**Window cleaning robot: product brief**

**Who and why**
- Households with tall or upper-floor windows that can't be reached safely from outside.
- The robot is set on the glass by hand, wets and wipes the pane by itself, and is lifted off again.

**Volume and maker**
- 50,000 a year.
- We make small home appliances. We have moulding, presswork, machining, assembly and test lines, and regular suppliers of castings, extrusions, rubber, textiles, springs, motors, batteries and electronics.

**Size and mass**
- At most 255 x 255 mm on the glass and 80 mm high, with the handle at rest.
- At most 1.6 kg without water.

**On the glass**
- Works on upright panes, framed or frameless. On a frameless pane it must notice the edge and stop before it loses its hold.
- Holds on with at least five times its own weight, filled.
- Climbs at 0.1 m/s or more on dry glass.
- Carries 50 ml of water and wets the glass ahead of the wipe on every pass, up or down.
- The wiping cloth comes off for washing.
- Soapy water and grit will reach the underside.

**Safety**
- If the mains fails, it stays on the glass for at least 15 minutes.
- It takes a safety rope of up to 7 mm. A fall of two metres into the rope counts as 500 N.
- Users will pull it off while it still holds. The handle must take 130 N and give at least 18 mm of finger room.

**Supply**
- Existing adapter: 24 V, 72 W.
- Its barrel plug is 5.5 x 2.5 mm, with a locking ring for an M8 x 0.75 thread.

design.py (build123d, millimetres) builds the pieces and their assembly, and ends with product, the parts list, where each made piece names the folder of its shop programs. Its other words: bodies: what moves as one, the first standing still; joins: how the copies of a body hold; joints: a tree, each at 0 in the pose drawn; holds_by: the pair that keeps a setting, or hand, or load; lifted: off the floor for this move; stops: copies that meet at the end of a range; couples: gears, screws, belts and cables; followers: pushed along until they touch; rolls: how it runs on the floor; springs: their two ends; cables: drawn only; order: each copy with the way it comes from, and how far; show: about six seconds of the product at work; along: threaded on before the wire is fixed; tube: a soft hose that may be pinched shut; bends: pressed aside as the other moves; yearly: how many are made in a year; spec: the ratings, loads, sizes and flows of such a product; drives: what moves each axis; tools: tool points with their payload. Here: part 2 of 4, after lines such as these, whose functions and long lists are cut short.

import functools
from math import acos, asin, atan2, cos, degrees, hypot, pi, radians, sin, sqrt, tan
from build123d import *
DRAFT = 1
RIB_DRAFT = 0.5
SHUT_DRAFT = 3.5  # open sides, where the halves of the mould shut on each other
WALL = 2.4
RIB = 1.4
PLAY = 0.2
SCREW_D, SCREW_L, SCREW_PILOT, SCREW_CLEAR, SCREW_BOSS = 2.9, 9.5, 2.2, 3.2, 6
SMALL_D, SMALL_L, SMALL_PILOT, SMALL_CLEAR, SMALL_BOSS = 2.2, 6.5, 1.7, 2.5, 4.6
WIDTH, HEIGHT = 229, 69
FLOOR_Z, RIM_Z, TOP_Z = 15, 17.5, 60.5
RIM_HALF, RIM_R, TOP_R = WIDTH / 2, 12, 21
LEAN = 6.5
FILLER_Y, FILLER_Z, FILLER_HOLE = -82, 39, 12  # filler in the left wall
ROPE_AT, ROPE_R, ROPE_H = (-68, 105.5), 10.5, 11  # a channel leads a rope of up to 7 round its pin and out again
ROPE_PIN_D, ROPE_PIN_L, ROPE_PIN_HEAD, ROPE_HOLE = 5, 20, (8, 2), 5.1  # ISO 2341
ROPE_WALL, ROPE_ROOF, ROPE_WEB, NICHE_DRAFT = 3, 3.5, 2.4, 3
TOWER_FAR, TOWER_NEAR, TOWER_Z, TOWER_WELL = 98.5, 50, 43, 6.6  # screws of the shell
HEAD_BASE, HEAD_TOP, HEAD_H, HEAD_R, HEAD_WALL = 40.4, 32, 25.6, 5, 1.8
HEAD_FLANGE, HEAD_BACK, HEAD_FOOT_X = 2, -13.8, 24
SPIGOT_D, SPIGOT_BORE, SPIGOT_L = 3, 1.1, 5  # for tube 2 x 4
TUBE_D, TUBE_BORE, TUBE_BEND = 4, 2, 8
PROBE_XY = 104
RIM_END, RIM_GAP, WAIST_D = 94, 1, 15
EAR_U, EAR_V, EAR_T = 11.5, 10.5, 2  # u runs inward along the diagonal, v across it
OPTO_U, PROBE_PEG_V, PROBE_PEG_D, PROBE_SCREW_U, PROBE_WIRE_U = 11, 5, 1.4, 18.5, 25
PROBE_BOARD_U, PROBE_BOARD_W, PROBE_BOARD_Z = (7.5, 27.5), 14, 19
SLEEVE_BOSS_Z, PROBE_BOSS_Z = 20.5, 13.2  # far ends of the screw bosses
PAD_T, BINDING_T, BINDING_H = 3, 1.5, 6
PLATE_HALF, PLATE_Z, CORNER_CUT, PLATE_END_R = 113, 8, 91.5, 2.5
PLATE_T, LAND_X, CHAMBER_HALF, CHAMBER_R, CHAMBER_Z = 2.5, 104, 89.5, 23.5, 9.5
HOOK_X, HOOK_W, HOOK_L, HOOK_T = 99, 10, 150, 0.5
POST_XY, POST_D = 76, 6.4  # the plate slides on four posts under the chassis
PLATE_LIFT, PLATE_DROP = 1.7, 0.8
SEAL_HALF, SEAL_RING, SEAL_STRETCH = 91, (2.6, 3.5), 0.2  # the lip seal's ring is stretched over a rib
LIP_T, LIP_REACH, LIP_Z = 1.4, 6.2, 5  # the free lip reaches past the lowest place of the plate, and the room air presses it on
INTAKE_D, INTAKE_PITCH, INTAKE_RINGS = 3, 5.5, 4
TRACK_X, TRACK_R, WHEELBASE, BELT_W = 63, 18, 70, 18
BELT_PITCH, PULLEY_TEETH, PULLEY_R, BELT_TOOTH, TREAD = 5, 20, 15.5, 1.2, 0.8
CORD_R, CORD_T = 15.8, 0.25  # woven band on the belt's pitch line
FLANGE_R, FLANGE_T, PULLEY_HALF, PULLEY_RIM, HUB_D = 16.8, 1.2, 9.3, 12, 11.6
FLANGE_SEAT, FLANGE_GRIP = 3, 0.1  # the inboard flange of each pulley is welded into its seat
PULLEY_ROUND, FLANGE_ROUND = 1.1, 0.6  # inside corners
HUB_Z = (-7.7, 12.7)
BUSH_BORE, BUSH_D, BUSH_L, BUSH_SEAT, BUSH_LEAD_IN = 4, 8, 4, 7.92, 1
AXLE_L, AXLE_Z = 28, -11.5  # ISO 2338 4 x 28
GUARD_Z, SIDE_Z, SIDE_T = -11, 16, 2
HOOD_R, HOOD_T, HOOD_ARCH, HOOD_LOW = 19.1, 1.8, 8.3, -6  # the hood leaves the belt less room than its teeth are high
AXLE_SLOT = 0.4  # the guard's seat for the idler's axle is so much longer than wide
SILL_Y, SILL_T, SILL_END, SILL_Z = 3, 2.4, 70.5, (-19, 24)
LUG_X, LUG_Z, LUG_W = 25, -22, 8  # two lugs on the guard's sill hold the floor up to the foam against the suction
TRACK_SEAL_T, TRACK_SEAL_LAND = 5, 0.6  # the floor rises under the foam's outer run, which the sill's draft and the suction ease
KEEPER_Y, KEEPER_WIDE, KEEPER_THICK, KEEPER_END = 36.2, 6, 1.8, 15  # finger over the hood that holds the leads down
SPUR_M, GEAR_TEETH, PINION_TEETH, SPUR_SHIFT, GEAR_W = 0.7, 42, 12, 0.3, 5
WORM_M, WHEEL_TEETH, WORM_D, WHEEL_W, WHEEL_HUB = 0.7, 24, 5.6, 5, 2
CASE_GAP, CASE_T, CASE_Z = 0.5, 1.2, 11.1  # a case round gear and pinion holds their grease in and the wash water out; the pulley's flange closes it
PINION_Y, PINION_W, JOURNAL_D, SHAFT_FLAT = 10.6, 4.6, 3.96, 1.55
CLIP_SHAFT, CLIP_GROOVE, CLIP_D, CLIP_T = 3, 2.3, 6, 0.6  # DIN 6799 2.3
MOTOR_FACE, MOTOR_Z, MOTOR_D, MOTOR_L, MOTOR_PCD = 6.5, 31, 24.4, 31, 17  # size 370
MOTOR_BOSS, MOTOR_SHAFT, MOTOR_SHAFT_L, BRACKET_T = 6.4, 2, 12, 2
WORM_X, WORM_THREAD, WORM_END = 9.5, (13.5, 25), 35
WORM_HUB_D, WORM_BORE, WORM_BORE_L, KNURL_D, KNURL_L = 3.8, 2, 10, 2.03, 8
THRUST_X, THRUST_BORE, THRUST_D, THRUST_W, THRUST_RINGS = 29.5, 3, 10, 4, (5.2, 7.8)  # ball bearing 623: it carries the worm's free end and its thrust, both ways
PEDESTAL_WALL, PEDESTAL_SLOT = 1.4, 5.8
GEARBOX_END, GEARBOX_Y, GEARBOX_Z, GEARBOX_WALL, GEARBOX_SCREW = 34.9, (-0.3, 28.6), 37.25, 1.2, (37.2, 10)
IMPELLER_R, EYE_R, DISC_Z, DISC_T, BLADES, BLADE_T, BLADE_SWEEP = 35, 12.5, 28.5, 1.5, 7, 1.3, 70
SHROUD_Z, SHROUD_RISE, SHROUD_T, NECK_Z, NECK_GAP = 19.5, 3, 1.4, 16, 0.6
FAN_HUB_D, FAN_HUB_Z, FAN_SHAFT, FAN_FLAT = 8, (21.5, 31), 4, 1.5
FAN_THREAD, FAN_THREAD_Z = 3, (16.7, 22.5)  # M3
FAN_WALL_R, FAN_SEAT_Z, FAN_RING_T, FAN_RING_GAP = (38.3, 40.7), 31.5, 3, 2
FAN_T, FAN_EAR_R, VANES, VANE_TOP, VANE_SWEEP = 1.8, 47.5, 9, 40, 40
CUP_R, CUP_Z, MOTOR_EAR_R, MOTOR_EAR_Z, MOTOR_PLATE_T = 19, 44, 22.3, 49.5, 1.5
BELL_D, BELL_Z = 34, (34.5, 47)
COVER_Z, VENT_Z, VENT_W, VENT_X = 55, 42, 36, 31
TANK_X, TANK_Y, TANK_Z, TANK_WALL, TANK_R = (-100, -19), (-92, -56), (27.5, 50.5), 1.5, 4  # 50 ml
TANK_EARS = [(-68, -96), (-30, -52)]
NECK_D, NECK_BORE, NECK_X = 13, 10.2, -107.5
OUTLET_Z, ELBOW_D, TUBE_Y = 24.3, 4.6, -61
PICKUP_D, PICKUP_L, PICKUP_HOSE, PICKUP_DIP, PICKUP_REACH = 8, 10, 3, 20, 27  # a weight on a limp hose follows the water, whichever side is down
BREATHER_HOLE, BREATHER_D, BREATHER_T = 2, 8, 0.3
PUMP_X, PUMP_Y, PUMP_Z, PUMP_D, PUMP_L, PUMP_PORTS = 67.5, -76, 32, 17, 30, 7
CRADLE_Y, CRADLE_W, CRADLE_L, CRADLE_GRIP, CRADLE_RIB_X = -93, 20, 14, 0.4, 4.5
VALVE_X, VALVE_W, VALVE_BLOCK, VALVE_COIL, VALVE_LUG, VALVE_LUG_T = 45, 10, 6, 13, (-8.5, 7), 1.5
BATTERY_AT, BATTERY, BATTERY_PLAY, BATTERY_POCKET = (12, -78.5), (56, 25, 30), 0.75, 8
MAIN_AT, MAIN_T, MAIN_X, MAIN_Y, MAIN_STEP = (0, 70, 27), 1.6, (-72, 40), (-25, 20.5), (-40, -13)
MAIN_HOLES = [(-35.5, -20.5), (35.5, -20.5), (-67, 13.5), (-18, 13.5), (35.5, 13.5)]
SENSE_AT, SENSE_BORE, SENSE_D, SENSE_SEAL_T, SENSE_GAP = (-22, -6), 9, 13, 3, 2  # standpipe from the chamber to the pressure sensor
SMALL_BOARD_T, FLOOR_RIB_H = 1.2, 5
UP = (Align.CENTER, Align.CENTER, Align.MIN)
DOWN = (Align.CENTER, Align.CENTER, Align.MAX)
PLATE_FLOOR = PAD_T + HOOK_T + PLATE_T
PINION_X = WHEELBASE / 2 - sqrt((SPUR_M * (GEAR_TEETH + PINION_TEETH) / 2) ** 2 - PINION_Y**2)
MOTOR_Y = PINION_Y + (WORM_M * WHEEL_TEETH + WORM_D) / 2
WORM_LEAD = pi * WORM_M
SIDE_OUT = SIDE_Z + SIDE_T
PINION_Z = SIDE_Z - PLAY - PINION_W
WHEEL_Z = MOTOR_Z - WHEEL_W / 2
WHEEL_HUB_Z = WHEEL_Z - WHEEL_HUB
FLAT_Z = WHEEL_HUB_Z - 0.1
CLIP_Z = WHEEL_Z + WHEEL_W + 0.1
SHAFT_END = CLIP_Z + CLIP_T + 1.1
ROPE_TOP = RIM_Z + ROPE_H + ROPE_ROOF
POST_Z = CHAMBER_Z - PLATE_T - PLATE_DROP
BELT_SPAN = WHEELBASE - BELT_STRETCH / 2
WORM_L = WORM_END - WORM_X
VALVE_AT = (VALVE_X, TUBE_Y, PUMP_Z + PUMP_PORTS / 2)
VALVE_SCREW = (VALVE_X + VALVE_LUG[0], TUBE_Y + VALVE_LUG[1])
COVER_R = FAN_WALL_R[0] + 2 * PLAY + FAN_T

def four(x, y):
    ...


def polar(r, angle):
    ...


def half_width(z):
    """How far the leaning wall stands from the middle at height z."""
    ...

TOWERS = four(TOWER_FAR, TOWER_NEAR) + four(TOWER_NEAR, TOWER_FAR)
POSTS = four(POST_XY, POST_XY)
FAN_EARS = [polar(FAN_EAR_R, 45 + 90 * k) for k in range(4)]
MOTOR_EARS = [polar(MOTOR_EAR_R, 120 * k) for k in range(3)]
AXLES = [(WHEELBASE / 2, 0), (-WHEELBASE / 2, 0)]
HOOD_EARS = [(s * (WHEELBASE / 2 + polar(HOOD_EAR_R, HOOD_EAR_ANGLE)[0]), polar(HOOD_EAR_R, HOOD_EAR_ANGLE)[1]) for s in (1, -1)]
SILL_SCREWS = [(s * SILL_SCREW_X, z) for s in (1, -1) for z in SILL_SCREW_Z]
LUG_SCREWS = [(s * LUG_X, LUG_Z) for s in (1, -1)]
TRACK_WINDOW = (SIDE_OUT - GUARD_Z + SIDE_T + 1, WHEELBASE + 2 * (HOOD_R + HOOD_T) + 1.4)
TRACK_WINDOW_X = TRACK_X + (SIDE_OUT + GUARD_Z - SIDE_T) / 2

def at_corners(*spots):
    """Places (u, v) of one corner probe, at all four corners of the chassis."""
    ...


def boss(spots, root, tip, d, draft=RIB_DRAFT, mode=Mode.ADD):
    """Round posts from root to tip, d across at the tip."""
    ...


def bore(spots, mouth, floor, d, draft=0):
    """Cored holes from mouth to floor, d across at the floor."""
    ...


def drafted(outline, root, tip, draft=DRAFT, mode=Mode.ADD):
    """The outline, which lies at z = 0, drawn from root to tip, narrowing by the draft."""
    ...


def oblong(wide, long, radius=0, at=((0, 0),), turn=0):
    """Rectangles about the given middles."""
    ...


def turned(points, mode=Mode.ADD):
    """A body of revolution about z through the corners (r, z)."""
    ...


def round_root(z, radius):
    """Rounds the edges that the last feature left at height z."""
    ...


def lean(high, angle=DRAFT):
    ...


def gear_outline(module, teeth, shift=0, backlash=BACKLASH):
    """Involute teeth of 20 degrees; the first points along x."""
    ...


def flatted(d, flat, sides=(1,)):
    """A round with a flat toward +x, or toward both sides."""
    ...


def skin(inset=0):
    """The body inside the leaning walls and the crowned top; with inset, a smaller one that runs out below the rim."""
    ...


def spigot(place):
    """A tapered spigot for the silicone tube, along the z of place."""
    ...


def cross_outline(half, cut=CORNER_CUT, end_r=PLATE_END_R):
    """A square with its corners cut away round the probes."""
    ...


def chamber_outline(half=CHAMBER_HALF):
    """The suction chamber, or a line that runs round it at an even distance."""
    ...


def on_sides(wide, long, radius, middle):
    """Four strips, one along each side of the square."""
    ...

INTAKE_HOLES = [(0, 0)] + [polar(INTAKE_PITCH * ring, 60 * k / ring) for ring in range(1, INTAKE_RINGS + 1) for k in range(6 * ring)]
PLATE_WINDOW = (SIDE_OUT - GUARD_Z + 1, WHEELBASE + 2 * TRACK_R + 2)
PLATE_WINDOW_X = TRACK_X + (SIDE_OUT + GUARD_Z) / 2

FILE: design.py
def make_plate():
    roof = CHAMBER_Z - PLATE_T
    with BuildPart() as plate:
        for z in (PAD_T, PLATE_Z):
            with BuildSketch(Plane.XY.offset(z)):
                add(cross_outline(PLATE_HALF - lean(z - PAD_T), CORNER_CUT - lean(z - PAD_T)))
        loft(ruled=True)
        fillet(plate.edges().group_by(Axis.Z)[-1], 0.8)
        drafted(cross_outline(LAND_X, CORNER_CUT - PLATE_T, 1), PLATE_Z, PLATE_FLOOR, 0, Mode.SUBTRACT)
        drafted(on_sides(PLATE_HALF - LAND_X - 4.4, 2 * (CORNER_CUT - 3), 1, (PLATE_HALF + LAND_X) / 2 + 0.2), PAD_T, PLATE_Z - PLATE_T, 0, Mode.SUBTRACT)
        drafted(on_sides(HOOK_W + 0.2, HOOK_L + 0.2, 2, HOOK_X), PAD_T, PAD_T + HOOK_T, 0, Mode.SUBTRACT)
        drafted(chamber_outline(CHAMBER_HALF + PLATE_T), PLATE_FLOOR, CHAMBER_Z)
        drafted(chamber_outline(), PAD_T, roof, mode=Mode.SUBTRACT)
        for y in (-62, -30, 30, 62):  # ribs under the roof of the chamber
            drafted(oblong(2 * CHAMBER_HALF + 1 if abs(y) > PLATE_WINDOW[1] / 2 else 2 * (TRACK_X + GUARD_Z) - 4, RIB, at=[(0, y)]), roof, roof - 2.5, 0)
        drafted(oblong(*PLATE_WINDOW, 2, [(s * PLATE_WINDOW_X, 0) for s in (-1, 1)]), CHAMBER_Z, roof, 0, Mode.SUBTRACT)
        bore(INTAKE_HOLES, CHAMBER_Z, roof, INTAKE_D)
        bore(POSTS, CHAMBER_Z, roof, POST_D + 2 * PLAY)
    return plate.part


def frame_gasket(wide, long, radius, thick):
    with BuildPart() as gasket:
        with BuildSketch():
            RectangleRounded(wide + 2 * thick, long + 2 * thick, radius + thick)
            RectangleRounded(wide, long, radius, mode=Mode.SUBTRACT)
        extrude(amount=thick / 2, both=True)
    return gasket.part


def make_chamber_seal():
    """A ring with a lip that slants outward. It is drawn free; fitted, the plate bends the lip up."""
    inner, low = SEAL_HALF - SEAL_STRETCH, FLOOR_Z - SEAL_RING[1]
    outer = inner + SEAL_RING[0]
    tip, root = outer + LIP_REACH, low + LIP_T / 2
    slope = atan2(root - LIP_Z, LIP_REACH)
    back = (tip + LIP_T * sin(slope), LIP_Z + LIP_T * cos(slope))
    with BuildPart() as seal:
        with BuildSketch(Plane.XZ):
            with BuildLine():
                Polyline((inner, FLOOR_Z), (inner, low), (outer + (root - low) / tan(slope), low), (tip, LIP_Z), back, (outer, root + LIP_T / cos(slope)), (outer, FLOOR_Z), close=True)
            make_face()
        sweep(path=chamber_outline(inner).wire(), is_frenet=False)
    return seal.part


def make_track_seal():
    return frame_gasket(*TRACK_WINDOW, 1, TRACK_SEAL_T)


def ring_gasket(inner, outer, thick):
    with BuildPart() as gasket:
        with BuildSketch():
            Circle(outer)
            Circle(inner, mode=Mode.SUBTRACT)
        extrude(amount=thick / 2, both=True)
    return gasket.part


def make_sensor_seal():
    return ring_gasket(SENSE_BORE / 2 - 0.5, SENSE_D / 2 + 0.7, SENSE_SEAL_T)


def make_fan_ring():
    return ring_gasket(FAN_WALL_R[1] - 3.2, FAN_WALL_R[1], FAN_RING_T)


MAIN_BOSSES = [(MAIN_AT[0] + x, MAIN_AT[1] + y) for x, y in MAIN_HOLES]
STANDPIPE = (MAIN_AT[0] + SENSE_AT[0], MAIN_AT[1] + SENSE_AT[1])
FLOOR_RIBS = [  # along x, along y, middle: from boss to boss under the main board, and ahead of the fan
    (MAIN_BOSSES[1][0] - MAIN_BOSSES[0][0] - 4, 0, (0, MAIN_BOSSES[0][1])),
    *[(b[0] - a[0] - 4, 0, ((a[0] + b[0]) / 2, a[1])) for a, b in (MAIN_BOSSES[2:4], MAIN_BOSSES[3:5])],
    (0, MAIN_BOSSES[4][1] - MAIN_BOSSES[1][1] - 4, (MAIN_BOSSES[1][0], (MAIN_BOSSES[4][1] + MAIN_BOSSES[1][1]) / 2)),
    (68, 0, (TANK_EARS[1][0] + 36, TANK_EARS[1][1])),
]


def pocket_walls(size, at, top, play):
    wide, long = size[0] + 2 * play, size[1] + 2 * play
    drafted(oblong(wide + 2 * RIB + 0.3, long + 2 * RIB + 0.3, RIB + 0.5, [at]), RIM_Z, top, RIB_DRAFT)
    drafted(oblong(wide + 0.15, long + 0.15, 0.5, [at]), top, RIM_Z, RIB_DRAFT, Mode.SUBTRACT)


def round_ended(r, flare=0):
    """Half round ahead of the rope's pin, and open toward the rear."""
    x, y = ROPE_AT
    with BuildSketch() as outline:
        with BuildLine():
            ThreePointArc((x - r, y), (x, y - r), (x + r, y))
            Polyline((x + r, y), (x + r + lean(12, flare), y + 12), (x - r - lean(12, flare), y + 12), (x - r, y))
        make_face()
    return outline.sketch


@functools.cache
def rope_channel():
    with BuildPart() as channel:
        drafted(round_ended(ROPE_R, DRAFT), RIM_Z, RIM_Z + ROPE_H, 0)
        for z, way in ((RIM_Z, 1), (RIM_Z + ROPE_H, -1)):
            split(bisect_by=Plane((0, RIM_HALF, z), z_dir=(0, lean(1, RIB_DRAFT), way)), keep=Keep.TOP)
    return channel.part


def short_web():
    """Ties the rope's niche to a tower. The rope pulls across it, so its sides run into both walls in rounds."""
    way, top = Vector(TOWERS[5]) - Vector(ROPE_AT), ROPE_TOP - 1
    far = way.length - TOWER_WELL / 2 - 1.05  # both ends lie just inside the walls
    with BuildPart() as web:
        for z in (RIM_Z, top):
            near = ROPE_R + ROPE_WALL - lean(z - RIM_Z, NICHE_DRAFT) - 0.3
            middle, waist = (near + far) / 2, ROPE_WEB / 2 + lean(top - z)
            end = waist + 0.8  # less than half the web's length, so each round stays short of a half circle
            with BuildSketch(Plane.XY.offset(z)):
                with BuildLine():
                    ThreePointArc((near, -end), (middle, -waist), (far, -end))
                    Line((far, -end), (far, end))
                    ThreePointArc((far, end), (middle, waist), (near, end))
                    Line((near, end), (near, -end))
                make_face()
        loft(ruled=True)
    return web.part.moved(Location((*ROPE_AT, 0), degrees(atan2(way.Y, way.X))))


def sill_draft(z):
    """What the draft takes off each face of a sill, at the near side of a screw's boss."""
    return lean(abs(z - GUARD_Z) - SCREW_BOSS / 2, RIB_DRAFT)


def corner_gaps():
    """Over each probe's collar the rim is thinner."""
    side = RIM_HALF + 1 - RIM_END
    return oblong(side, side, at=four(RIM_END + side / 2, RIM_END + side / 2))


def make_chassis():
    lip = half_width(RIM_Z + 2.5) - WALL - PLAY - RIB / 2
    fan_top = FAN_SEAT_Z - FAN_RING_GAP
    with BuildPart() as niche:  # it fills its door in the shell's wall
        drafted(round_ended(ROPE_R + ROPE_WALL), RIM_Z, ROPE_TOP, NICHE_DRAFT)
        add(skin(), mode=Mode.INTERSECT)
    with BuildPart() as seal_rib:  # it also ends the lift of the plate
        drafted(chamber_outline(SEAL_HALF), FLOOR_Z, CHAMBER_Z + PLATE_LIFT, RIB_DRAFT)
        drafted(chamber_outline(SEAL_HALF - RIB), CHAMBER_Z + PLATE_LIFT, FLOOR_Z, RIB_DRAFT, Mode.SUBTRACT)
    with BuildPart() as chassis:
        with BuildSketch(Plane.XY.offset(FLOOR_Z)):
            RectangleRounded(WIDTH, WIDTH, RIM_R)
            with Locations(*four(PROBE_XY, PROBE_XY)):
                Circle(WAIST_D / 2 + PLAY, mode=Mode.SUBTRACT)
        extrude(amount=RIM_Z - FLOOR_Z)
        drafted(corner_gaps(), FLOOR_Z, FLOOR_Z + RIM_GAP, 0, Mode.SUBTRACT)
        add([niche.part, seal_rib.part])
        drafted(oblong(RIB, 2 * (RIM_END - 2), at=[(-lip, 0), (lip, 0)]), RIM_Z, RIM_Z + 2.5, 0)  # lips inside the shell's rim
        drafted(oblong(14, RIB, at=four(TOWER_NEAR + 3, lip) + four(RIM_END - 9, lip)), RIM_Z, RIM_Z + 2.5, 0)
        drafted(oblong(2 * (HEAD_BASE - 12), RIB, at=[(0, s * (half_width(RIM_Z + 2.5) + HEAD_BACK / cos(radians(LEAN)) - RIB / 2 - 0.05)) for s in (-1, 1)]), RIM_Z, RIM_Z + 2.5, 0)  # behind the spray heads
        turned([(FAN_WALL_R[0], RIM_Z), (FAN_WALL_R[1] + 0.1, RIM_Z), (FAN_WALL_R[1] - 0.05, fan_top), (FAN_WALL_R[0] + 0.15, fan_top)])
        round_root(RIM_Z, WALL / 2)
        bore([(0, 0)], RIM_Z, FLOOR_Z, 2 * (EYE_R + SHROUD_T + NECK_GAP))
        edge, land = TRACK_WINDOW_X + TRACK_WINDOW[0] / 2, RIM_Z + TRACK_SEAL_LAND
        with BuildSketch(Plane.XZ):  # lands under the foam seals
            with BuildLine():
                Polyline((TRACK_X, RIM_Z), (edge + TRACK_SEAL_T, RIM_Z), (edge + TRACK_SEAL_T, land), (edge, land), close=True)
            make_face()
            mirror(about=Plane.YZ)
        extrude(amount=TRACK_WINDOW[1] / 2 + TRACK_SEAL_T, both=True)
        drafted(oblong(*TRACK_WINDOW, 0, [(s * TRACK_WINDOW_X, 0) for s in (-1, 1)]), land, FLOOR_Z, 0, Mode.SUBTRACT)
        boss(TOWERS, RIM_Z, TOWER_Z, TOWER_WELL + 3)
        round_root(RIM_Z, WALL / 2)
        bore(TOWERS, FLOOR_Z, TOWER_Z - 2, TOWER_WELL, RIB_DRAFT)
        bore(TOWERS, TOWER_Z, TOWER_Z - 2, SCREW_CLEAR)
        boss(POSTS, FLOOR_Z, POST_Z, POST_D - 0.1)  # guides of the pad plate
        bore(POSTS, POST_Z, POST_Z + SCREW_L, SCREW_PILOT - 0.1, RIB_DRAFT)
        for x, z in SILL_SCREWS + LUG_SCREWS:  # bosses under the sills of the track units
            spots, seat = [(s * (TRACK_X + z), x) for s in (-1, 1)], TRACK_R + SILL_Y + sill_draft(z)
            boss(spots, RIM_Z, seat, SCREW_BOSS)
            boss(spots, FLOOR_Z, seat - SCREW_L + 0.3, SCREW_BOSS - 0.6)
            bore(spots, seat, seat - SCREW_L + 1.5, SCREW_PILOT, RIB_DRAFT)
        for spots, top in ((FAN_EARS, FAN_SEAT_Z), (MAIN_BOSSES, MAIN_AT[2]), (TANK_EARS, TANK_Z[0])):
            boss(spots, RIM_Z, top, SCREW_BOSS)
            bore(spots, top, RIM_Z - 0.5, SCREW_PILOT, RIB_DRAFT)
        boss(at_corners((EAR_U, EAR_V), (EAR_U, -EAR_V)), RIM_Z, SLEEVE_BOSS_Z, SMALL_BOSS)
        bore(at_corners((EAR_U, EAR_V), (EAR_U, -EAR_V)), FLOOR_Z, SLEEVE_BOSS_Z, SMALL_PILOT, RIB_DRAFT)
        boss(at_corners((PROBE_SCREW_U, 0)), RIM_Z, PROBE_BOARD_Z, SMALL_BOSS)
        boss(at_corners((PROBE_SCREW_U, 0)), FLOOR_Z, PROBE_BOSS_Z, SMALL_BOSS)
        bore(at_corners((PROBE_SCREW_U, 0)), PROBE_BOARD_Z, PROBE_BOSS_Z, SMALL_PILOT, RIB_DRAFT)
        boss(at_corners((OPTO_U, PROBE_PEG_V)), RIM_Z, PROBE_BOARD_Z, 3, 0)  # rests and pegs of the probe boards
        boss(at_corners((OPTO_U, PROBE_PEG_V)), PROBE_BOARD_Z, PROBE_BOARD_Z + SMALL_BOARD_T, PROBE_PEG_D, 0)
        boss([STANDPIPE], RIM_Z, MAIN_AT[2] - SENSE_GAP, SENSE_D)
        bore([STANDPIPE], MAIN_AT[2] - SENSE_GAP, RIM_Z, SENSE_BORE, RIB_DRAFT)
        bore([STANDPIPE], RIM_Z, FLOOR_Z, 2)
        for wide, long, middle in FLOOR_RIBS:
            drafted(oblong(wide or RIB + 0.2, long or RIB + 0.2, at=[middle]), RIM_Z, RIM_Z + FLOOR_RIB_H)
        for k in range(4):  # webs from the fan's wall to its bosses
            drafted(oblong(5, RIB + 0.4, at=[polar(FAN_WALL_R[1] + 2, 45 + 90 * k)], turn=45 + 90 * k), RIM_Z, FAN_SEAT_Z - 5)
        pocket_walls(BATTERY, BATTERY_AT, RIM_Z + BATTERY_POCKET, BATTERY_PLAY)
        drafted(oblong(*[side + 2 * BATTERY_PLAY + 1.4 for side in BATTERY[:2]], 1.2, [BATTERY_AT]), RIM_Z + BATTERY_POCKET, RIM_Z + BATTERY_POCKET - 1.3, 30, Mode.SUBTRACT)  # lead-in
        pocket_walls((CRADLE_W, CRADLE_L), (PUMP_X, CRADLE_Y), RIM_Z + 5.5, 0)
        boss([VALVE_SCREW], RIM_Z, VALVE_AT[2] - VALVE_BLOCK / 2, SMALL_BOSS)
        bore([VALVE_SCREW], VALVE_AT[2] - VALVE_BLOCK / 2, RIM_Z + FLOOR_RIB_H, SMALL_PILOT - 0.1, RIB_DRAFT)
        drafted(oblong(30, RIB + 0.2, at=[(-56, -85)]), RIM_Z, TANK_Z[0], RIB_DRAFT)  # rest under the tank
        add(short_web())
        way, short = Vector(MAIN_BOSSES[2]) - Vector(ROPE_AT), SCREW_PILOT / 2 + 0.8  # a long web ties the rope's niche to a boss
        drafted(oblong(way.length - short - ROPE_R, ROPE_WEB, at=[Vector(ROPE_AT) + way.normalized() * (way.length - short + ROPE_R) / 2], turn=degrees(atan2(way.Y, way.X))), RIM_Z, MAIN_AT[2] - 2, RIB_DRAFT)
        boss([ROPE_AT], FLOOR_Z, ROPE_TOP - ROPE_PIN_L, 2 * ROPE_PIN_D)
        add(rope_channel(), mode=Mode.SUBTRACT)
        bore([ROPE_AT], ROPE_TOP, ROPE_TOP - ROPE_PIN_L, ROPE_HOLE)
        bore([ROPE_AT], ROPE_TOP, ROPE_TOP - 0.5, ROPE_HOLE, 30)
    return chassis.part


# ---------------------------------------------------------------- track unit

MESH_ANGLE = degrees(atan2(PINION_Y, PINION_X - WHEELBASE / 2))
GEAR_PHASE = MESH_ANGLE + ((MESH_ANGLE - 180) % (360 / PINION_TEETH)) * PINION_TEETH / GEAR_TEETH + 180 / GEAR_TEETH
WORM_HELIX = degrees(atan2(WORM_LEAD, pi * WORM_D))
MOTOR_SCREWS = [(0, s * MOTOR_PCD / 2) for s in (-1, 1)]
MOTOR_AXIS = Plane((MOTOR_FACE, MOTOR_Y, MOTOR_Z), x_dir=(0, -1, 0), z_dir=(1, 0, 0))
BRACKET_END = MOTOR_Z + MOTOR_PCD / 2 + 4
PEDESTAL = (THRUST_W + 2 * PEDESTAL_WALL, 2 * (GEARBOX_Y[1] - MOTOR_Y))
PEDESTAL_AT = (THRUST_X + THRUST_W / 2, MOTOR_Y)


def hood_outline(r, low):
    """Round over both pulleys, arched between them, with a square shoulder under the gearbox, cut straight at low."""
    a, top = WHEELBASE / 2, r + HOOD_ARCH
    deep = (a**2 - HOOD_ARCH**2) / (2 * HOOD_ARCH)
    meet, step = degrees(atan2(deep, a)), degrees(acos((r - HOOD_R - GEARBOX_WALL) / r))
    point = lambda s, angle: (s * (a + polar(r, angle)[0]), polar(r, angle)[1])
    with BuildSketch() as outline:
        with BuildLine():
            Polyline(point(-1, 0), (-a - r, low), (a + r, low), point(1, 0))
            for s, end in ((-1, meet), (1, step)):
                ThreePointArc(point(s, 0), point(s, end / 2), point(s, end))
            Polyline(point(1, step), (point(1, step)[0], top), (0, top))
            TangentArc((0, top), point(-1, meet), tangent=(-1, 0))
        make_face()
    return outline.sketch


HOOD_FOOT = Plane((0, HOOD_LOW, GUARD_Z), z_dir=(0, *polar(1, -SHUT_DRAFT)))
CASE_ROUNDS = [(AXLES[0], SPUR_M * (GEAR_TEETH + 2 - 2 * SPUR_SHIFT) + 2 * CASE_GAP), ((PINION_X, PINION_Y), SPUR_M * (PINION_TEETH + 2 + 2 * SPUR_SHIFT) + 2 * CASE_GAP)]


def gearbox_outline(inset=0):
    """The room of worm and wheel; it is open toward the motor's bracket."""
    start = MOTOR_FACE + BRACKET_T - 3 * inset
    with BuildSketch() as outline:
        with Locations((start, GEARBOX_Y[0] + inset)):
            Rectangle(GEARBOX_END - inset - start, GEARBOX_Y[1] - GEARBOX_Y[0] - 2 * inset, align=(Align.MIN, Align.MIN))
        fillet(outline.vertices().group_by(Axis.X)[-1].sort_by(Axis.Y)[0], 4 - inset)
    return outline.sketch


def bush_seat(spot, mouth, way):
    """A press seat with its lead-in; way is 1 if it goes in along z, else -1."""
    bore([spot], mouth, mouth + way * BUSH_L, BUSH_SEAT)
    bore([spot], mouth, mouth + way * BUSH_LEAD_IN, BUSH_SEAT, 10)

def make_carrier():
    hub = [(PINION_X, PINION_Y)]
    with BuildPart() as bracket:  # square to the motor in front, with draft on its back
        with BuildSketch(Plane.YZ.offset(MOTOR_FACE)):
            with BuildLine():
                Polyline((SILL_Y + 1, SIDE_OUT), (SILL_Y + 1.1, SILL_Z[1]), (MOTOR_Y - 5, BRACKET_END), (GEARBOX_Y[1] - 0.5, BRACKET_END), (GEARBOX_Y[1], SIDE_OUT), close=True)
            make_face()
        extrude(amount=BRACKET_T, dir=(1, 0, 0))
        split(bisect_by=Plane((MOTOR_FACE + BRACKET_T, 0, SIDE_OUT), z_dir=(1, 0, lean(1, RIB_DRAFT))), keep=Keep.BOTTOM)
    with BuildPart() as wall:
        drafted(gearbox_outline().moved(Location((-0.2, 0, 0))), SIDE_OUT, SILL_Z[1], 0.7)
        drafted(gearbox_outline(GEARBOX_WALL), SILL_Z[1], SIDE_OUT, 0.7, Mode.SUBTRACT)
        drafted(oblong(60, 2 * (SILL_Y + 1), at=[(GEARBOX_END / 2, 0)]), SIDE_OUT, SILL_Z[1], 0, Mode.SUBTRACT)
        drafted(oblong(PEDESTAL[0] - 1, PEDESTAL[1] + 2, at=[(PEDESTAL_AT[0] + 0.5, MOTOR_Y + 1.5)]), SIDE_OUT, SILL_Z[1], 0, Mode.SUBTRACT)
    with BuildPart() as pedestal:  # two legs hold the worm's bearing between shoulders; the driver reaches the inner motor screw between them
        top = MOTOR_Z + THRUST_D / 2
        drafted(oblong(*PEDESTAL, at=[PEDESTAL_AT]), SIDE_OUT, top - PLAY, RIB_DRAFT)
        drafted(oblong(PEDESTAL[0] + 1, PEDESTAL_SLOT + 0.3, at=[PEDESTAL_AT]), top, SIDE_OUT, RIB_DRAFT, Mode.SUBTRACT)
        for d, long in ((THRUST_RINGS[1] - PLAY, PEDESTAL[0] + 1), (THRUST_D + 0.02, THRUST_W + 0.04)):
            with BuildSketch(Plane.YZ.offset(PEDESTAL_AT[0])):
                with Locations((MOTOR_Y, MOTOR_Z)):
                    Circle(d / 2)
                    Rectangle(d, THRUST_D, align=(Align.CENTER, Align.MIN))
            extrude(amount=long / 2, both=True, mode=Mode.SUBTRACT)
        drafted(oblong(THRUST_W + 0.7, THRUST_D + 0.7, at=[PEDESTAL_AT]), top - PLAY, top - PLAY - 0.8, 30, Mode.SUBTRACT)  # lead-in
    with BuildPart() as room:
        drafted(hood_outline(HOOD_R, HOOD_LOW - 3), GUARD_Z, SIDE_Z)
        fillet(room.edges().group_by(Axis.Z)[-1], SIDE_T / 2)
    with BuildPart() as case:
        for middle, d in CASE_ROUNDS:
            boss([middle], SIDE_OUT, CASE_Z, d + 2 * CASE_T, DRAFT)
        for middle, d in CASE_ROUNDS:
            bore([middle], CASE_Z, SIDE_Z, d - 0.2, DRAFT)
    with BuildPart() as carrier:
        drafted(hood_outline(HOOD_R + HOOD_T, HOOD_LOW), GUARD_Z, SIDE_OUT)
        split(bisect_by=HOOD_FOOT, keep=Keep.TOP)
        drafted(oblong(2 * SILL_END, SILL_T, at=[(0, SILL_Y + SILL_T / 2)]), GUARD_Z, SILL_Z[1], RIB_DRAFT)  # sill, on the foam seal
        fillet([edge for edge in carrier.edges(Select.NEW) if edge.length > 2 * SILL_T], HOOD_T / 2)
        boss(HOOD_EARS, GUARD_Z, GUARD_Z + SCREW_L - 1, SCREW_BOSS - 0.1, DRAFT)
        add(room.part, mode=Mode.SUBTRACT)
        add(case.part)
        bore(HOOD_EARS, GUARD_Z, GUARD_Z + SCREW_L - 1, SCREW_PILOT - 0.05, 0.7)
        boss(AXLES, SIDE_Z, HUB_Z[1] + 0.3, BUSH_D - 0.6, DRAFT)
        bore(AXLES, HUB_Z[1] + 0.3, AXLE_Z + AXLE_L, BUSH_BORE - 0.03)
        bore(AXLES, HUB_Z[1] + 0.3, HUB_Z[1] + 0.8, BUSH_BORE - 0.03, 30)
        add([bracket.part, wall.part, pedestal.part])
        top = HOOD_R + HOOD_ARCH + HOOD_T / 2
        drafted(oblong(KEEPER_WIDE, KEEPER_Y + KEEPER_THICK - top, at=[(0, (KEEPER_Y + KEEPER_THICK + top) / 2)]), GUARD_Z, GUARD_Z + SIDE_T)
        drafted(oblong(KEEPER_WIDE, KEEPER_THICK, at=[(0, KEEPER_Y + KEEPER_THICK / 2)]), GUARD_Z, KEEPER_END, 0.7)
        with Locations(MOTOR_AXIS):
            Cylinder(MOTOR_BOSS / 2 + 0.05, BRACKET_T, align=UP, mode=Mode.SUBTRACT)
            with Locations(*MOTOR_SCREWS):
                Cylinder(SCREW_CLEAR / 2, BRACKET_T, align=UP, mode=Mode.SUBTRACT)
        boss(hub, SIDE_OUT, WHEEL_HUB_Z - PLAY, HUB_D - 0.2, DRAFT)  # two bushes of the pinion shaft
        bore(hub, SIDE_Z, WHEEL_HUB_Z, BUSH_D - 2.2, DRAFT)
        bush_seat(hub[0], SIDE_Z, 1)
        bush_seat(hub[0], WHEEL_HUB_Z - PLAY, -1)
        boss([GEARBOX_SCREW], SIDE_OUT, SILL_Z[1], SMALL_BOSS)
        drafted(oblong(2, SMALL_BOSS - 0.4, at=[(GEARBOX_END + 0.4, GEARBOX_SCREW[1])]), SIDE_OUT, SILL_Z[1])  # ties the boss to the wall
        bore([GEARBOX_SCREW], SILL_Z[1], SIDE_OUT, SMALL_PILOT, RIB_DRAFT)
        with Locations(*[Location((x, SILL_Y + SILL_T / 2, z), (90, 0, 0)) for x, z in SILL_SCREWS]):
            Cylinder(SCREW_CLEAR / 2, SILL_T + 1, mode=Mode.SUBTRACT)
    return carrier.part


def make_guard():
    out = GUARD_Z - SIDE_T
    with BuildPart() as guard:
        with BuildSketch(Plane.XY.offset(GUARD_Z)):
            add(hood_outline(HOOD_R + HOOD_T, HOOD_LOW))
            with Locations(*HOOD_EARS):
                Circle(SCREW_BOSS / 2 + 0.4)
                Circle(SCREW_CLEAR / 2, mode=Mode.SUBTRACT)
        extrude(amount=-SIDE_T)
        drafted(oblong(2 * (TRACK_WINDOW[1] / 2 + TRACK_SEAL_T + 1), SILL_T - 0.4, at=[(0, SILL_Y + SILL_T / 2 - 0.2)]), GUARD_Z, SILL_Z[0], RIB_DRAFT)  # inner sill
        fillet([edge for edge in guard.edges(Select.NEW) if edge.length > WHEELBASE], SIDE_T / 2)
        lug_end = LUG_Z - SCREW_BOSS / 2
        drafted(oblong(LUG_W, SILL_T, at=[(x, SILL_Y + SILL_T / 2) for x, _ in LUG_SCREWS]), GUARD_Z, lug_end, RIB_DRAFT)
        with BuildSketch(Plane.XZ):  # slots for their screws, open in the line of draw
            with Locations(*[(x, lug_end) for x, _ in LUG_SCREWS]):
                SlotCenterToCenter(SCREW_BOSS, SCREW_CLEAR, rotation=90)
        extrude(amount=-SILL_Y - SILL_T, mode=Mode.SUBTRACT)
        mouth, seat = HUB_Z[0] - 0.3, BUSH_BORE + 0.02
        boss(AXLES, GUARD_Z, mouth, BUSH_D - 0.6, 0)
        for floor, grow, taper in ((AXLE_Z - 0.2, 0, 0), (mouth - 0.5, lean(1, 30), 30)):  # seats and their lead-ins
            with BuildSketch(mode=Mode.PRIVATE) as seats:
                with Locations(AXLES[0]):
                    Circle((seat + grow) / 2)
                with Locations(AXLES[1]):
                    SlotCenterToCenter(AXLE_SLOT, seat + grow)
            drafted(seats.sketch, mouth, floor, taper, Mode.SUBTRACT)
        for x in (-LUG_X, 0, LUG_X):  # gussets
            with BuildSketch(Plane.YZ.offset(x)):
                with BuildLine():
                    Polyline((SILL_Y + 1, out), (SILL_Y + 9, out), (SILL_Y + 1, out - 3), close=True)
                make_face()
            extrude(amount=RIB / 2, both=True)
    return guard.part


def gear_cover_body(top, inset=0):
    """Its ends and its upper side lean more than the side by the chassis, where the wheel needs the room."""
    outline = gearbox_outline(inset).moved(Location((0.05, 0, 0)))
    box = outline.bounding_box()
    with BuildPart() as body:
        drafted(outline, SILL_Z[1], top)
        drafted(oblong(box.size.X, 2 * box.size.Y, at=[(box.center().X, box.min.Y)]), SILL_Z[1], top, SHUT_DRAFT, Mode.INTERSECT)
    return body.part


def make_gear_cover():
    with BuildPart() as cover:
        add(gear_cover_body(GEARBOX_Z))
        add(gear_cover_body(GEARBOX_Z - GEARBOX_WALL, GEARBOX_WALL), mode=Mode.SUBTRACT)
        drafted(oblong(PEDESTAL[0] + 2 + 2 * PLAY, PEDESTAL[1] + 2 + 2 * PLAY, at=[(PEDESTAL_AT[0] + 1, MOTOR_Y + 1)]), SILL_Z[1], GEARBOX_Z - GEARBOX_WALL, RIB_DRAFT, Mode.SUBTRACT)  # only its roof covers the bearing
        drafted(oblong(6, 6.2, at=[(MOTOR_FACE + BRACKET_T, MOTOR_Y)]), GEARBOX_Z - GEARBOX_WALL, GEARBOX_Z, 0, Mode.SUBTRACT)  # head of the outer motor screw
        with BuildSketch(Plane.XY.offset(SILL_Z[1])):
            with Locations(GEARBOX_SCREW):
                Circle(2.8)
                Circle(SMALL_CLEAR / 2, mode=Mode.SUBTRACT)
        extrude(amount=GEARBOX_WALL)
    return cover.part


def toothed_pulley():
    """Teeth, and the outboard flange."""
    boss([(0, 0)], PULLEY_HALF, -PULLEY_HALF, 2 * (PULLEY_R - lean(PULLEY_HALF, RIB_DRAFT)))
    with BuildSketch() as grooves:
        with PolarLocations(PULLEY_R - BELT_TOOTH + 0.85, PULLEY_TEETH):
            Trapezoid(3.6, 2.4, 75, rotation=90)
    drafted(grooves.sketch, -PULLEY_HALF, PULLEY_HALF, RIB_DRAFT, Mode.SUBTRACT)
    boss([(0, 0)], PULLEY_HALF, PULLEY_HALF + FLANGE_T, 2 * FLANGE_R, 0)


def core_pulley(outboard):
    """A web in the middle, the seat of the inboard flange, and a hub with two bush seats."""
    web = sum(HUB_Z) / 2
    for end, way in ((-PULLEY_HALF, -1), (outboard, 1)):
        bore([(0, 0)], end, web + way, 2 * PULLEY_RIM - 0.6, DRAFT)
        round_root(web + way, PULLEY_ROUND)
    bore([(0, 0)], -PULLEY_HALF, FLANGE_SEAT - PULLEY_HALF, 2 * PULLEY_RIM)
    bore([(0, 0)], -PULLEY_HALF, FLANGE_ROUND + 0.1 - PULLEY_HALF, 2 * PULLEY_RIM, 45)
    for end, way in zip(HUB_Z, (-1, 1)):
        boss([(0, 0)], web, end, HUB_D - 0.4, DRAFT)
        round_root(web + way, PULLEY_ROUND)
    bore([(0, 0)], *HUB_Z, BUSH_D - 2.2, DRAFT)
    bush_seat((0, 0), HUB_Z[0], 1)
    bush_seat((0, 0), HUB_Z[1], -1)


def make_drive_pulley():
    gear_z = PULLEY_HALF + FLANGE_T
    with BuildPart() as pulley:
        toothed_pulley()
        with BuildSketch(Plane.XY.offset(gear_z)):
            add(gear_outline(SPUR_M, GEAR_TEETH, -SPUR_SHIFT), rotation=GEAR_PHASE)
        extrude(amount=GEAR_W)
        core_pulley(gear_z + GEAR_W)
    return pulley.part


def make_idler_pulley():
    with BuildPart() as pulley:
        toothed_pulley()
        core_pulley(PULLEY_HALF + FLANGE_T)
    return pulley.part


def make_pulley_flange():
    seat, long = PULLEY_RIM + FLANGE_GRIP / 2, FLANGE_SEAT - PLAY
    with BuildPart() as flange:
        turned([(seat - 1.7, -FLANGE_T), (FLANGE_R, -FLANGE_T), (FLANGE_R, 0), (seat, 0), (seat, long - 0.5), (seat - 0.4, long), (seat - 1.6, long)])
        rounds = flange.edges().filter_by(GeomType.CIRCLE).group_by(Axis.Z)
        fillet(rounds[1].sort_by(SortBy.RADIUS)[0], FLANGE_ROUND)
        fillet(rounds[0].sort_by(SortBy.RADIUS)[0], FLANGE_ROUND + FLANGE_T)
    return flange.part


def belt_places(r, offset=0):
    """One place at each pitch round the belt, r from the pulleys' axes, with x pointing outward."""
    straight, half = round(WHEELBASE / BELT_PITCH), PULLEY_TEETH // 2
    side = [Location((BELT_SPAN * (0.5 - (k + offset) / straight), r, 0), 90) for k in range(straight)]
    side += [Location((-BELT_SPAN / 2, 0, 0), 90 + (k + offset) * 180 / half) * Location((r, 0, 0)) for k in range(half)]
    return side + [Location((0, 0, 0), 180) * place for place in side]


def make_belt_cord():
    """It lies flush with one edge of the belt, where the mould holds it."""
    with BuildPart() as cord:
        with BuildSketch(Plane.XY.offset(-BELT_W / 2)):
            SlotCenterToCenter(BELT_SPAN, 2 * (CORD_R + CORD_T))
            SlotCenterToCenter(BELT_SPAN, 2 * CORD_R, mode=Mode.SUBTRACT)
        extrude(amount=BELT_W - 1)
    return cord.part


def make_belt():
    with BuildPart() as belt:
        with BuildSketch():
            SlotCenterToCenter(BELT_SPAN, 2 * TRACK_R)
            SlotCenterToCenter(BELT_SPAN, 2 * PULLEY_R, mode=Mode.SUBTRACT)
            with Locations(*belt_places(PULLEY_R - BELT_TOOTH / 2 + 0.1)):
                Trapezoid(2.3, BELT_TOOTH + 0.2, 75, rotation=90)
            with Locations(*belt_places(TRACK_R)):  # grooves of the tread
                Rectangle(2 * TREAD, 1.4, mode=Mode.SUBTRACT)
        extrude(amount=BELT_W / 2, both=True)
        add(make_belt_cord(), mode=Mode.SUBTRACT)
    return belt.part


def make_pinion_shaft():
    """The clip's groove lies in a round end beyond the flats."""
    r, end = JOURNAL_D / 2, CLIP_SHAFT / 2
    with BuildPart() as shaft:
        with BuildSketch(Plane.XY.offset(PINION_Z)):
            add(gear_outline(SPUR_M, PINION_TEETH, SPUR_SHIFT))
        extrude(amount=PINION_W)
        turned([(0, PINION_Z + PINION_W), (r, PINION_Z + PINION_W), (r, CLIP_Z), (CLIP_GROOVE / 2, CLIP_Z), (CLIP_GROOVE / 2, CLIP_Z + CLIP_T + 0.05), (end, CLIP_Z + CLIP_T + 0.05), (end, SHAFT_END - 0.3), (end - 0.3, SHAFT_END), (0, SHAFT_END)])
        drafted(oblong(2, 6, at=[(s * (SHAFT_FLAT + 1), 0) for s in (-1, 1)]), FLAT_Z, SHAFT_END, 0, Mode.SUBTRACT)
    return shaft.part


def worm_wheel_hub():
    """Thrust face, cored ring and the hole for the shaft's two flats."""
    boss([(0, 0)], WHEEL_Z, WHEEL_HUB_Z, BUSH_D - 0.6, 0)
    turned([(3.6, WHEEL_Z + WHEEL_W), (3.6, MOTOR_Z), (5.6, MOTOR_Z), (5.6, WHEEL_Z + WHEEL_W)], Mode.SUBTRACT)
    drafted(flatted(JOURNAL_D + 0.06, SHAFT_FLAT + 0.03, (-1, 1)), WHEEL_HUB_Z, WHEEL_Z + WHEEL_W, 0, Mode.SUBTRACT)
    bore([(0, 0)], WHEEL_HUB_Z, WHEEL_HUB_Z + 0.8, 2 * SHAFT_FLAT, 45)  # lead-in


def worm_wheel_moulding():
    with BuildPart() as blank:
        boss([(0, 0)], WHEEL_Z, WHEEL_Z + WHEEL_W, WORM_M * (WHEEL_TEETH + 2), 0)
        worm_wheel_hub()
    return blank.part


def make_worm_wheel():
    """Its teeth slant with the worm's thread; the backlash comes off the worm."""
    twist = degrees(WHEEL_W / 2 * tan(radians(WORM_HELIX)) / (WORM_M * WHEEL_TEETH / 2))
    with BuildPart() as wheel:
        for s in (-1, 1):
            with BuildSketch(Plane.XY.offset(MOTOR_Z + s * WHEEL_W / 2)):
                add(gear_outline(WORM_M, WHEEL_TEETH, backlash=0), rotation=s * twist)
        loft(ruled=True)
        worm_wheel_hub()
    return wheel.part


WORM_TIP, WORM_ROOT, WORM_TOOL = WORM_D + 2 * WORM_M, WORM_D - 2.5 * WORM_M, 0.55
WORM_START = (WORM_END - PINION_X) % WORM_LEAD
WORM_JOURNAL = (WORM_END - THRUST_X - THRUST_W, WORM_END - THRUST_X)
WORM_TEETH = (WORM_END - WORM_THREAD[1], WORM_END - WORM_THREAD[0])


def make_worm():
    """z runs from the end with the clip, over journal, collar and thread, to the hub on the motor's shaft."""
    tip, root, deep = WORM_TIP / 2, WORM_ROOT / 2, (WORM_TIP - WORM_ROOT) / 2 + 0.1
    hub, journal, groove, bottom = WORM_HUB_D / 2, THRUST_BORE / 2, WORM_JOURNAL[0] - CLIP_T - 0.05, WORM_L - WORM_BORE_L
    with BuildPart() as turn:
        with BuildSketch(Plane.XZ):
            with BuildLine():
                mouth = WORM_TOOL / 2 + lean(deep, 20)
                Polyline((root, -WORM_TOOL / 2), (root + deep, -mouth), (root + deep, mouth), (root, WORM_TOOL / 2), close=True)
            make_face()
        sweep(path=Edge.make_helix(WORM_LEAD, WORM_LEAD, root), is_frenet=True)
    with BuildPart() as worm:
        turned([(0, 0), (journal, 0), (journal, groove), (CLIP_GROOVE / 2, groove), (CLIP_GROOVE / 2, WORM_JOURNAL[0]), (journal, WORM_JOURNAL[0]), (journal, WORM_JOURNAL[1]), (hub, WORM_JOURNAL[1]),
                (hub, WORM_TEETH[0]), (tip, WORM_TEETH[0]), (tip, WORM_TEETH[1]), (hub, WORM_TEETH[1]), (hub, WORM_L), (WORM_BORE / 2 + 0.2, WORM_L), (WORM_BORE / 2, WORM_L - 0.2),
                (WORM_BORE / 2, bottom - 0.6), (0, bottom - 0.95)])
        for k in range(int(WORM_TEETH[0] / WORM_LEAD) - 1, int(WORM_TEETH[1] / WORM_LEAD) + 1):
            add(turn.part.moved(Location((0, 0, WORM_START + k * WORM_LEAD))), mode=Mode.SUBTRACT)
    return worm.part


def bearing_ring(inner, outer):
    with BuildPart() as ring:
        turned([(inner / 2, 0), (outer / 2, 0), (outer / 2, THRUST_W), (inner / 2, THRUST_W)])
    return ring.part


def make_inner_ring():
    return bearing_ring(THRUST_BORE, THRUST_RINGS[0])


def make_outer_ring():
    """With the balls and the shields."""
    with BuildPart() as ring:
        add([bearing_ring(THRUST_RINGS[1], THRUST_D)])
        turned([(THRUST_RINGS[0] / 2 + 0.05, 0.3), (THRUST_RINGS[1] / 2, 0.3), (THRUST_RINGS[1] / 2, THRUST_W - 0.3), (THRUST_RINGS[0] / 2 + 0.05, THRUST_W - 0.3)])
    return ring.part


def make_track_motor():
    """Size 370 with a Hall encoder on its tail; the shaft points along z from the front face."""
    with BuildPart() as motor:
        Cylinder(MOTOR_D / 2, MOTOR_L, align=DOWN)
        fillet(motor.edges().group_by(Axis.Z)[-1], 0.8)
        Cylinder(MOTOR_BOSS / 2, 1.7, align=UP)
        boss([(0, 0)], -MOTOR_L, -MOTOR_L - 1, MOTOR_BOSS + 2, 0)
        boss([(0, 0)], -MOTOR_L - 1, -MOTOR_L - 2.2, MOTOR_D - 2, 0)  # encoder board
        drafted(oblong(9, 3, at=[(0, 8)]), -MOTOR_L - 2.2, -MOTOR_L - 5, 0)  # its terminals
        drafted(oblong(3, 1.5, at=[(-7, -3), (7, -3)]), -MOTOR_L - 2.2, -MOTOR_L - 5, 0)  # Hall sensors
        bore([(0, 0)], 2, -MOTOR_L - 3, MOTOR_SHAFT + 0.06)
        bore(MOTOR_SCREWS, 0, -4.5, 3)
    return motor.part


def make_track_rotor():
    with BuildPart() as rotor:
        turned([(0, MOTOR_SHAFT_L), (MOTOR_SHAFT / 2 - 0.2, MOTOR_SHAFT_L), (KNURL_D / 2, MOTOR_SHAFT_L - 0.2), (KNURL_D / 2, MOTOR_SHAFT_L - KNURL_L), (MOTOR_SHAFT / 2, MOTOR_SHAFT_L - KNURL_L - 0.2),
                (MOTOR_SHAFT / 2, -MOTOR_L - 2.6), (5, -MOTOR_L - 2.6), (5, -MOTOR_L - 5), (0, -MOTOR_L - 5)])
    return rotor.part


def make_bush():
    with BuildPart() as bush:
        Cylinder(BUSH_D / 2, BUSH_L, align=UP)
        Cylinder(BUSH_BORE / 2 + 0.015, BUSH_L, align=UP, mode=Mode.SUBTRACT)
        chamfer(bush.edges().filter_by(GeomType.CIRCLE), 0.2)
    return bush.part


def dowel(d, long):
    with BuildPart() as pin:
        Cylinder(d / 2, long, align=UP)
        chamfer(pin.edges().filter_by(GeomType.CIRCLE), d / 10)
    return pin.part


def make_axle():
    return dowel(BUSH_BORE, AXLE_L)


def make_rope_pin():
    r, (head, high) = ROPE_PIN_D / 2, ROPE_PIN_HEAD
    with BuildPart() as pin:
        turned([(0, high), (head / 2 - 0.5, high), (head / 2, high - 0.5), (head / 2, 0), (r, 0), (r, 1 - ROPE_PIN_L), (r - 0.6, -ROPE_PIN_L), (0, -ROPE_PIN_L)])
    return pin.part


def make_clip():
    with BuildPart() as clip:
        with BuildSketch():
            Circle(CLIP_D / 2)
            Circle(CLIP_GROOVE / 2, mode=Mode.SUBTRACT)
            with Locations((2.5, 0)):
                Rectangle(5, 1.94, mode=Mode.SUBTRACT)
        extrude(amount=CLIP_T)
    return clip.part


# ---------------------------------------------------------------- fan


def swept_blades(count, inner, outer, sweep_back, thick):
    """Curved blades that lag by sweep_back from the inner to the outer radius."""
    with BuildSketch() as blade:
        with BuildLine(mode=Mode.PRIVATE) as spine:
            ThreePointArc(polar(inner, 0), polar((inner + outer) / 2, -0.58 * sweep_back), polar(outer, -sweep_back))
        SlotArc(spine.edge(), thick)
    with BuildSketch() as blades:
        with PolarLocations(0, count):
            add(blade.sketch)
    return blades.sketch


def shroud_top(r):
    return SHROUD_Z + SHROUD_T + SHROUD_RISE * (r - EYE_R - SHROUD_T) / (IMPELLER_R - EYE_R - SHROUD_T)


@functools.cache
def impeller_blades():
    """They stand 0.4 deep in the shroud's grooves."""
    with BuildPart() as blades:
        drafted(swept_blades(BLADES, EYE_R + 3.2, IMPELLER_R - 1.6, BLADE_SWEEP, BLADE_T), DISC_Z, SHROUD_Z, RIB_DRAFT)
        turned([(0, NECK_Z), (IMPELLER_R, NECK_Z), (IMPELLER_R, shroud_top(IMPELLER_R) - 0.4), (0, shroud_top(0) - 0.4)], Mode.SUBTRACT)
    return blades.part


def make_impeller():
    hub = FAN_HUB_D / 2
    with BuildPart() as impeller:
        turned([(0, FAN_HUB_Z[0]), (hub - 0.6, FAN_HUB_Z[0]), (hub, DISC_Z - 2), (hub + 3, DISC_Z), (IMPELLER_R, DISC_Z), (IMPELLER_R, DISC_Z + DISC_T), (hub, DISC_Z + DISC_T), (hub, FAN_HUB_Z[1]), (0, FAN_HUB_Z[1])])
        add(impeller_blades())
        round_root(DISC_Z, DISC_T / 2)
        drafted(flatted(FAN_SHAFT + 0.04, FAN_FLAT + 0.02), *FAN_HUB_Z, 0, Mode.SUBTRACT)
        bore([(0, 0)], FAN_HUB_Z[1], FAN_HUB_Z[1] - 0.4, FAN_SHAFT + 0.4)
    return impeller.part


def make_impeller_shroud():
    neck = EYE_R + SHROUD_T
    with BuildPart() as shroud:
        turned([(EYE_R, NECK_Z), (neck - 0.05, NECK_Z), (neck, SHROUD_Z), (IMPELLER_R, SHROUD_Z + SHROUD_RISE), (IMPELLER_R, shroud_top(IMPELLER_R)), (neck, shroud_top(neck)), (EYE_R + 0.1, SHROUD_Z)])
        add(impeller_blades(), mode=Mode.SUBTRACT)
    return shroud.part


def fan_ears(low):
    with BuildSketch() as ears:
        with PolarLocations(FAN_EAR_R - 2.5, 4, 45):
            SlotCenterToCenter(5, SCREW_BOSS + 1.5)
        Circle(FAN_WALL_R[1] + 0.5, mode=Mode.SUBTRACT)
    drafted(ears.sketch, low, low + FAN_T, 0)
    bore(FAN_EARS, low, low + FAN_T, SCREW_CLEAR)


def make_fan_bracket():
    deck, skirt, ring = FAN_SEAT_Z + FAN_T, FAN_WALL_R[1] + PLAY, FAN_WALL_R[0] + PLAY
    with BuildPart() as bracket:
        turned([(FAN_HUB_D / 2 + 1.5, FAN_SEAT_Z), (IMPELLER_R, FAN_SEAT_Z), (IMPELLER_R, deck), (CUP_R + FAN_T, deck), (CUP_R + FAN_T - 0.15, CUP_Z), (CUP_R + 0.15, CUP_Z), (CUP_R, deck), (FAN_HUB_D / 2 + 1.5, deck)])
        fillet(bracket.edges().filter_by(GeomType.CIRCLE).group_by(Axis.Z)[1].sort_by(SortBy.RADIUS)[1:3], FAN_T / 2)
        turned([(ring, FAN_SEAT_Z), (skirt, FAN_SEAT_Z), (skirt + 0.1, FAN_SEAT_Z - 4), (skirt + 1.5, FAN_SEAT_Z - 4), (skirt + 1.6, FAN_SEAT_Z), (skirt + 1.6, deck), (ring + FAN_T, deck),
                (ring + FAN_T - 0.15, VANE_TOP), (ring + 0.15, VANE_TOP)])
        drafted(swept_blades(VANES, CUP_R + 1.2, ring + 0.7, VANE_SWEEP, BLADE_T), FAN_SEAT_Z, VANE_TOP - 0.5)
        boss(MOTOR_EARS, deck, MOTOR_EAR_Z, SMALL_BOSS)
        bore(MOTOR_EARS, MOTOR_EAR_Z, MOTOR_EAR_Z - SMALL_L, SMALL_PILOT, RIB_DRAFT)
        bore(MOTOR_EARS, FAN_SEAT_Z, MOTOR_EAR_Z - SMALL_L - 1.5, 2.3, DRAFT)  # cored from below
        fan_ears(FAN_SEAT_Z)
    return bracket.part


def fan_vents():
    return oblong(20, VENT_W, at=[(s * (VENT_X + 10), 0) for s in (-1, 1)])


def make_fan_cover():
    low, inner = FAN_SEAT_Z + FAN_T, COVER_R
    with BuildPart() as cover:
        boss([(0, 0)], low, COVER_Z, 2 * (inner + FAN_T - lean(COVER_Z - low)), DRAFT)
        fillet(cover.edges().group_by(Axis.Z)[-1], 2 * FAN_T)
        with BuildPart(mode=Mode.PRIVATE) as room:
            boss([(0, 0)], low, COVER_Z - FAN_T, 2 * (inner - lean(COVER_Z - FAN_T - low)), DRAFT)
            fillet(room.edges().group_by(Axis.Z)[-1], FAN_T)
        add(room.part, mode=Mode.SUBTRACT)
        fan_ears(low)
        drafted(fan_vents(), COVER_Z, VENT_Z, 3, Mode.SUBTRACT)  # the air leaves over both track motors
    return cover.part


FAN_BEARINGS = (BELL_Z[0] + 2.5, MOTOR_EAR_Z - 4)


def make_fan_stator():
    """End plate with three ears, bearing tube and nine wound poles."""
    with BuildPart() as stator:
        with BuildSketch(Plane.XY.offset(MOTOR_EAR_Z)):
            Circle(BELL_D / 2 + 1)
            with PolarLocations(MOTOR_EAR_R - 3, 3):
                SlotCenterToCenter(6, 6)
            with Locations(*MOTOR_EARS):
                Circle(SMALL_CLEAR / 2, mode=Mode.SUBTRACT)
        extrude(amount=MOTOR_PLATE_T)
        boss([(0, 0)], MOTOR_EAR_Z, FAN_BEARINGS[0], 12, 0)
        with BuildSketch(Plane.XY.offset(BELL_Z[0] + 3.5)):
            Circle(BELL_D / 2 - 3.4)
            with PolarLocations(11, 9):
                Rectangle(8, 1.4, mode=Mode.SUBTRACT)
        extrude(amount=8.5)
        drafted(oblong(4, 9, at=[(-BELL_D / 2 + 1, 0)]), MOTOR_EAR_Z, BELL_Z[1] + 0.4, 0)  # terminals of the three phases
        bore([(0, 0)], FAN_BEARINGS[0], MOTOR_EAR_Z + MOTOR_PLATE_T, 7.6)
        for z in FAN_BEARINGS:
            bore([(0, 0)], z, z + 4, 9)
    return stator.part


def make_fan_rotor():
    """Bell with its ring magnet, on a shaft with a flat and a thread."""
    r, shaft = BELL_D / 2, FAN_SHAFT / 2
    with BuildPart() as rotor:
        turned([(0, FAN_THREAD_Z[0]), (FAN_THREAD / 2, FAN_THREAD_Z[0]), (FAN_THREAD / 2, FAN_THREAD_Z[1]), (shaft, FAN_THREAD_Z[1] + 0.5), (shaft, FAN_HUB_Z[1]),
                (3.5, FAN_HUB_Z[1]), (3.5, BELL_Z[0]), (r - 1, BELL_Z[0]), (r, BELL_Z[0] + 1), (r, BELL_Z[1]),
                (r - 3, BELL_Z[1]), (r - 3, BELL_Z[0] + 3), (r - 1.2, BELL_Z[0] + 3), (r - 1.2, BELL_Z[0] + 1.2), (2.8, BELL_Z[0] + 1.2), (2.8, FAN_BEARINGS[0]), (shaft, FAN_BEARINGS[0]), (shaft, MOTOR_EAR_Z + 1), (0, MOTOR_EAR_Z + 1)])
        drafted(oblong(2, 6, at=[(FAN_FLAT + 1, 0)]), FAN_HUB_Z[0], FAN_HUB_Z[1] - 0.4, 0, Mode.SUBTRACT)
    return rotor.part


def make_fan_bearing():
    """Shielded ball bearing 684, part of the motor."""
    with BuildPart() as bearing:
        turned([(2.02, 0), (2.8, 0), (2.8, 0.2), (3.9, 0.2), (3.9, 0), (4.5, 0), (4.5, 4), (3.9, 4), (3.9, 3.8), (2.8, 3.8), (2.8, 4), (2.02, 4)])
    return bearing.part


# ---------------------------------------------------------------- water

TANK_MID = (sum(TANK_X) / 2, sum(TANK_Y) / 2)
TANK_LOW = TANK_Z[0] + TANK_WALL
OUTLET = Plane((TANK_MID[0] + ELBOW_D / 2, TANK_MID[1], OUTLET_Z), z_dir=(1, 0, 0))
PICKUP_BEND = Vector(*TANK_MID, TANK_LOW + SPIGOT_L + TUBE_BEND * tan(radians(45 + PICKUP_DIP / 2)))
PICKUP = Plane(PICKUP_BEND, z_dir=(-cos(radians(PICKUP_DIP)), 0, sin(radians(PICKUP_DIP)))).offset(-PICKUP_REACH)
FILLER = Plane((TANK_X[0] + 1, FILLER_Y, FILLER_Z), z_dir=(-1, 0, 0))


def tank_outline(inset=0):
    return oblong(TANK_X[1] - TANK_X[0] - 2 * inset, TANK_Y[1] - TANK_Y[0] - 2 * inset, TANK_R - inset, [TANK_MID])


def make_tank():
    with BuildPart() as tank:
        drafted(tank_outline(), TANK_LOW, TANK_Z[1])
        fillet(tank.edges().group_by(Axis.Z)[-1], 1.5 * TANK_WALL)
        with Locations(FILLER):
            Cone(NECK_D / 2 + 0.1, NECK_D / 2, TANK_X[0] + 1 - NECK_X, align=UP)
        drafted(tank_outline(TANK_WALL), TANK_LOW, TANK_Z[1] - TANK_WALL, mode=Mode.SUBTRACT)
        round_root(TANK_Z[1] - TANK_WALL, TANK_WALL / 2)
        with Locations(FILLER.offset(-2)):
            Cone(NECK_BORE / 2, NECK_BORE / 2 + 0.1, TANK_X[0] + 3 - NECK_X, align=UP, mode=Mode.SUBTRACT)
        bore([TANK_MID], TANK_Z[1] - TANK_WALL, TANK_Z[1], BREATHER_HOLE)
    return tank.part


def make_tank_base():
    with BuildPart() as base:
        with BuildSketch(Plane.XY.offset(TANK_Z[0])):
            add(tank_outline())
            for x, y in TANK_EARS:
                SlotCenterPoint((x, y + (2 if y < TANK_MID[1] else -2)), (x, y), SCREW_BOSS + 1)
            with Locations(*TANK_EARS):
                Circle(SCREW_CLEAR / 2, mode=Mode.SUBTRACT)
        extrude(amount=TANK_WALL)
        drafted(tank_outline(TANK_WALL + 0.1), TANK_LOW, TANK_LOW + 1, 0)  # tongue inside the weld
        drafted(tank_outline(TANK_WALL + 1.1), TANK_LOW + 1, TANK_LOW, 0, Mode.SUBTRACT)
        spigot(Location((*TANK_MID, TANK_LOW)))  # the pick-up hose stands on it, and an elbow under the base leads on to the pump
        drafted(oblong(ELBOW_D + 0.3, ELBOW_D + 0.3, at=[TANK_MID]), TANK_Z[0], OUTLET_Z - ELBOW_D / 2)
        spigot(OUTLET)
        bore([TANK_MID], TANK_LOW + SPIGOT_L, OUTLET_Z - SPIGOT_BORE, SPIGOT_BORE + 0.3)
        with Locations(OUTLET.offset(-ELBOW_D / 2)):
            Cylinder(SPIGOT_BORE / 2, ELBOW_D + SPIGOT_L, align=UP, mode=Mode.SUBTRACT)
    return base.part
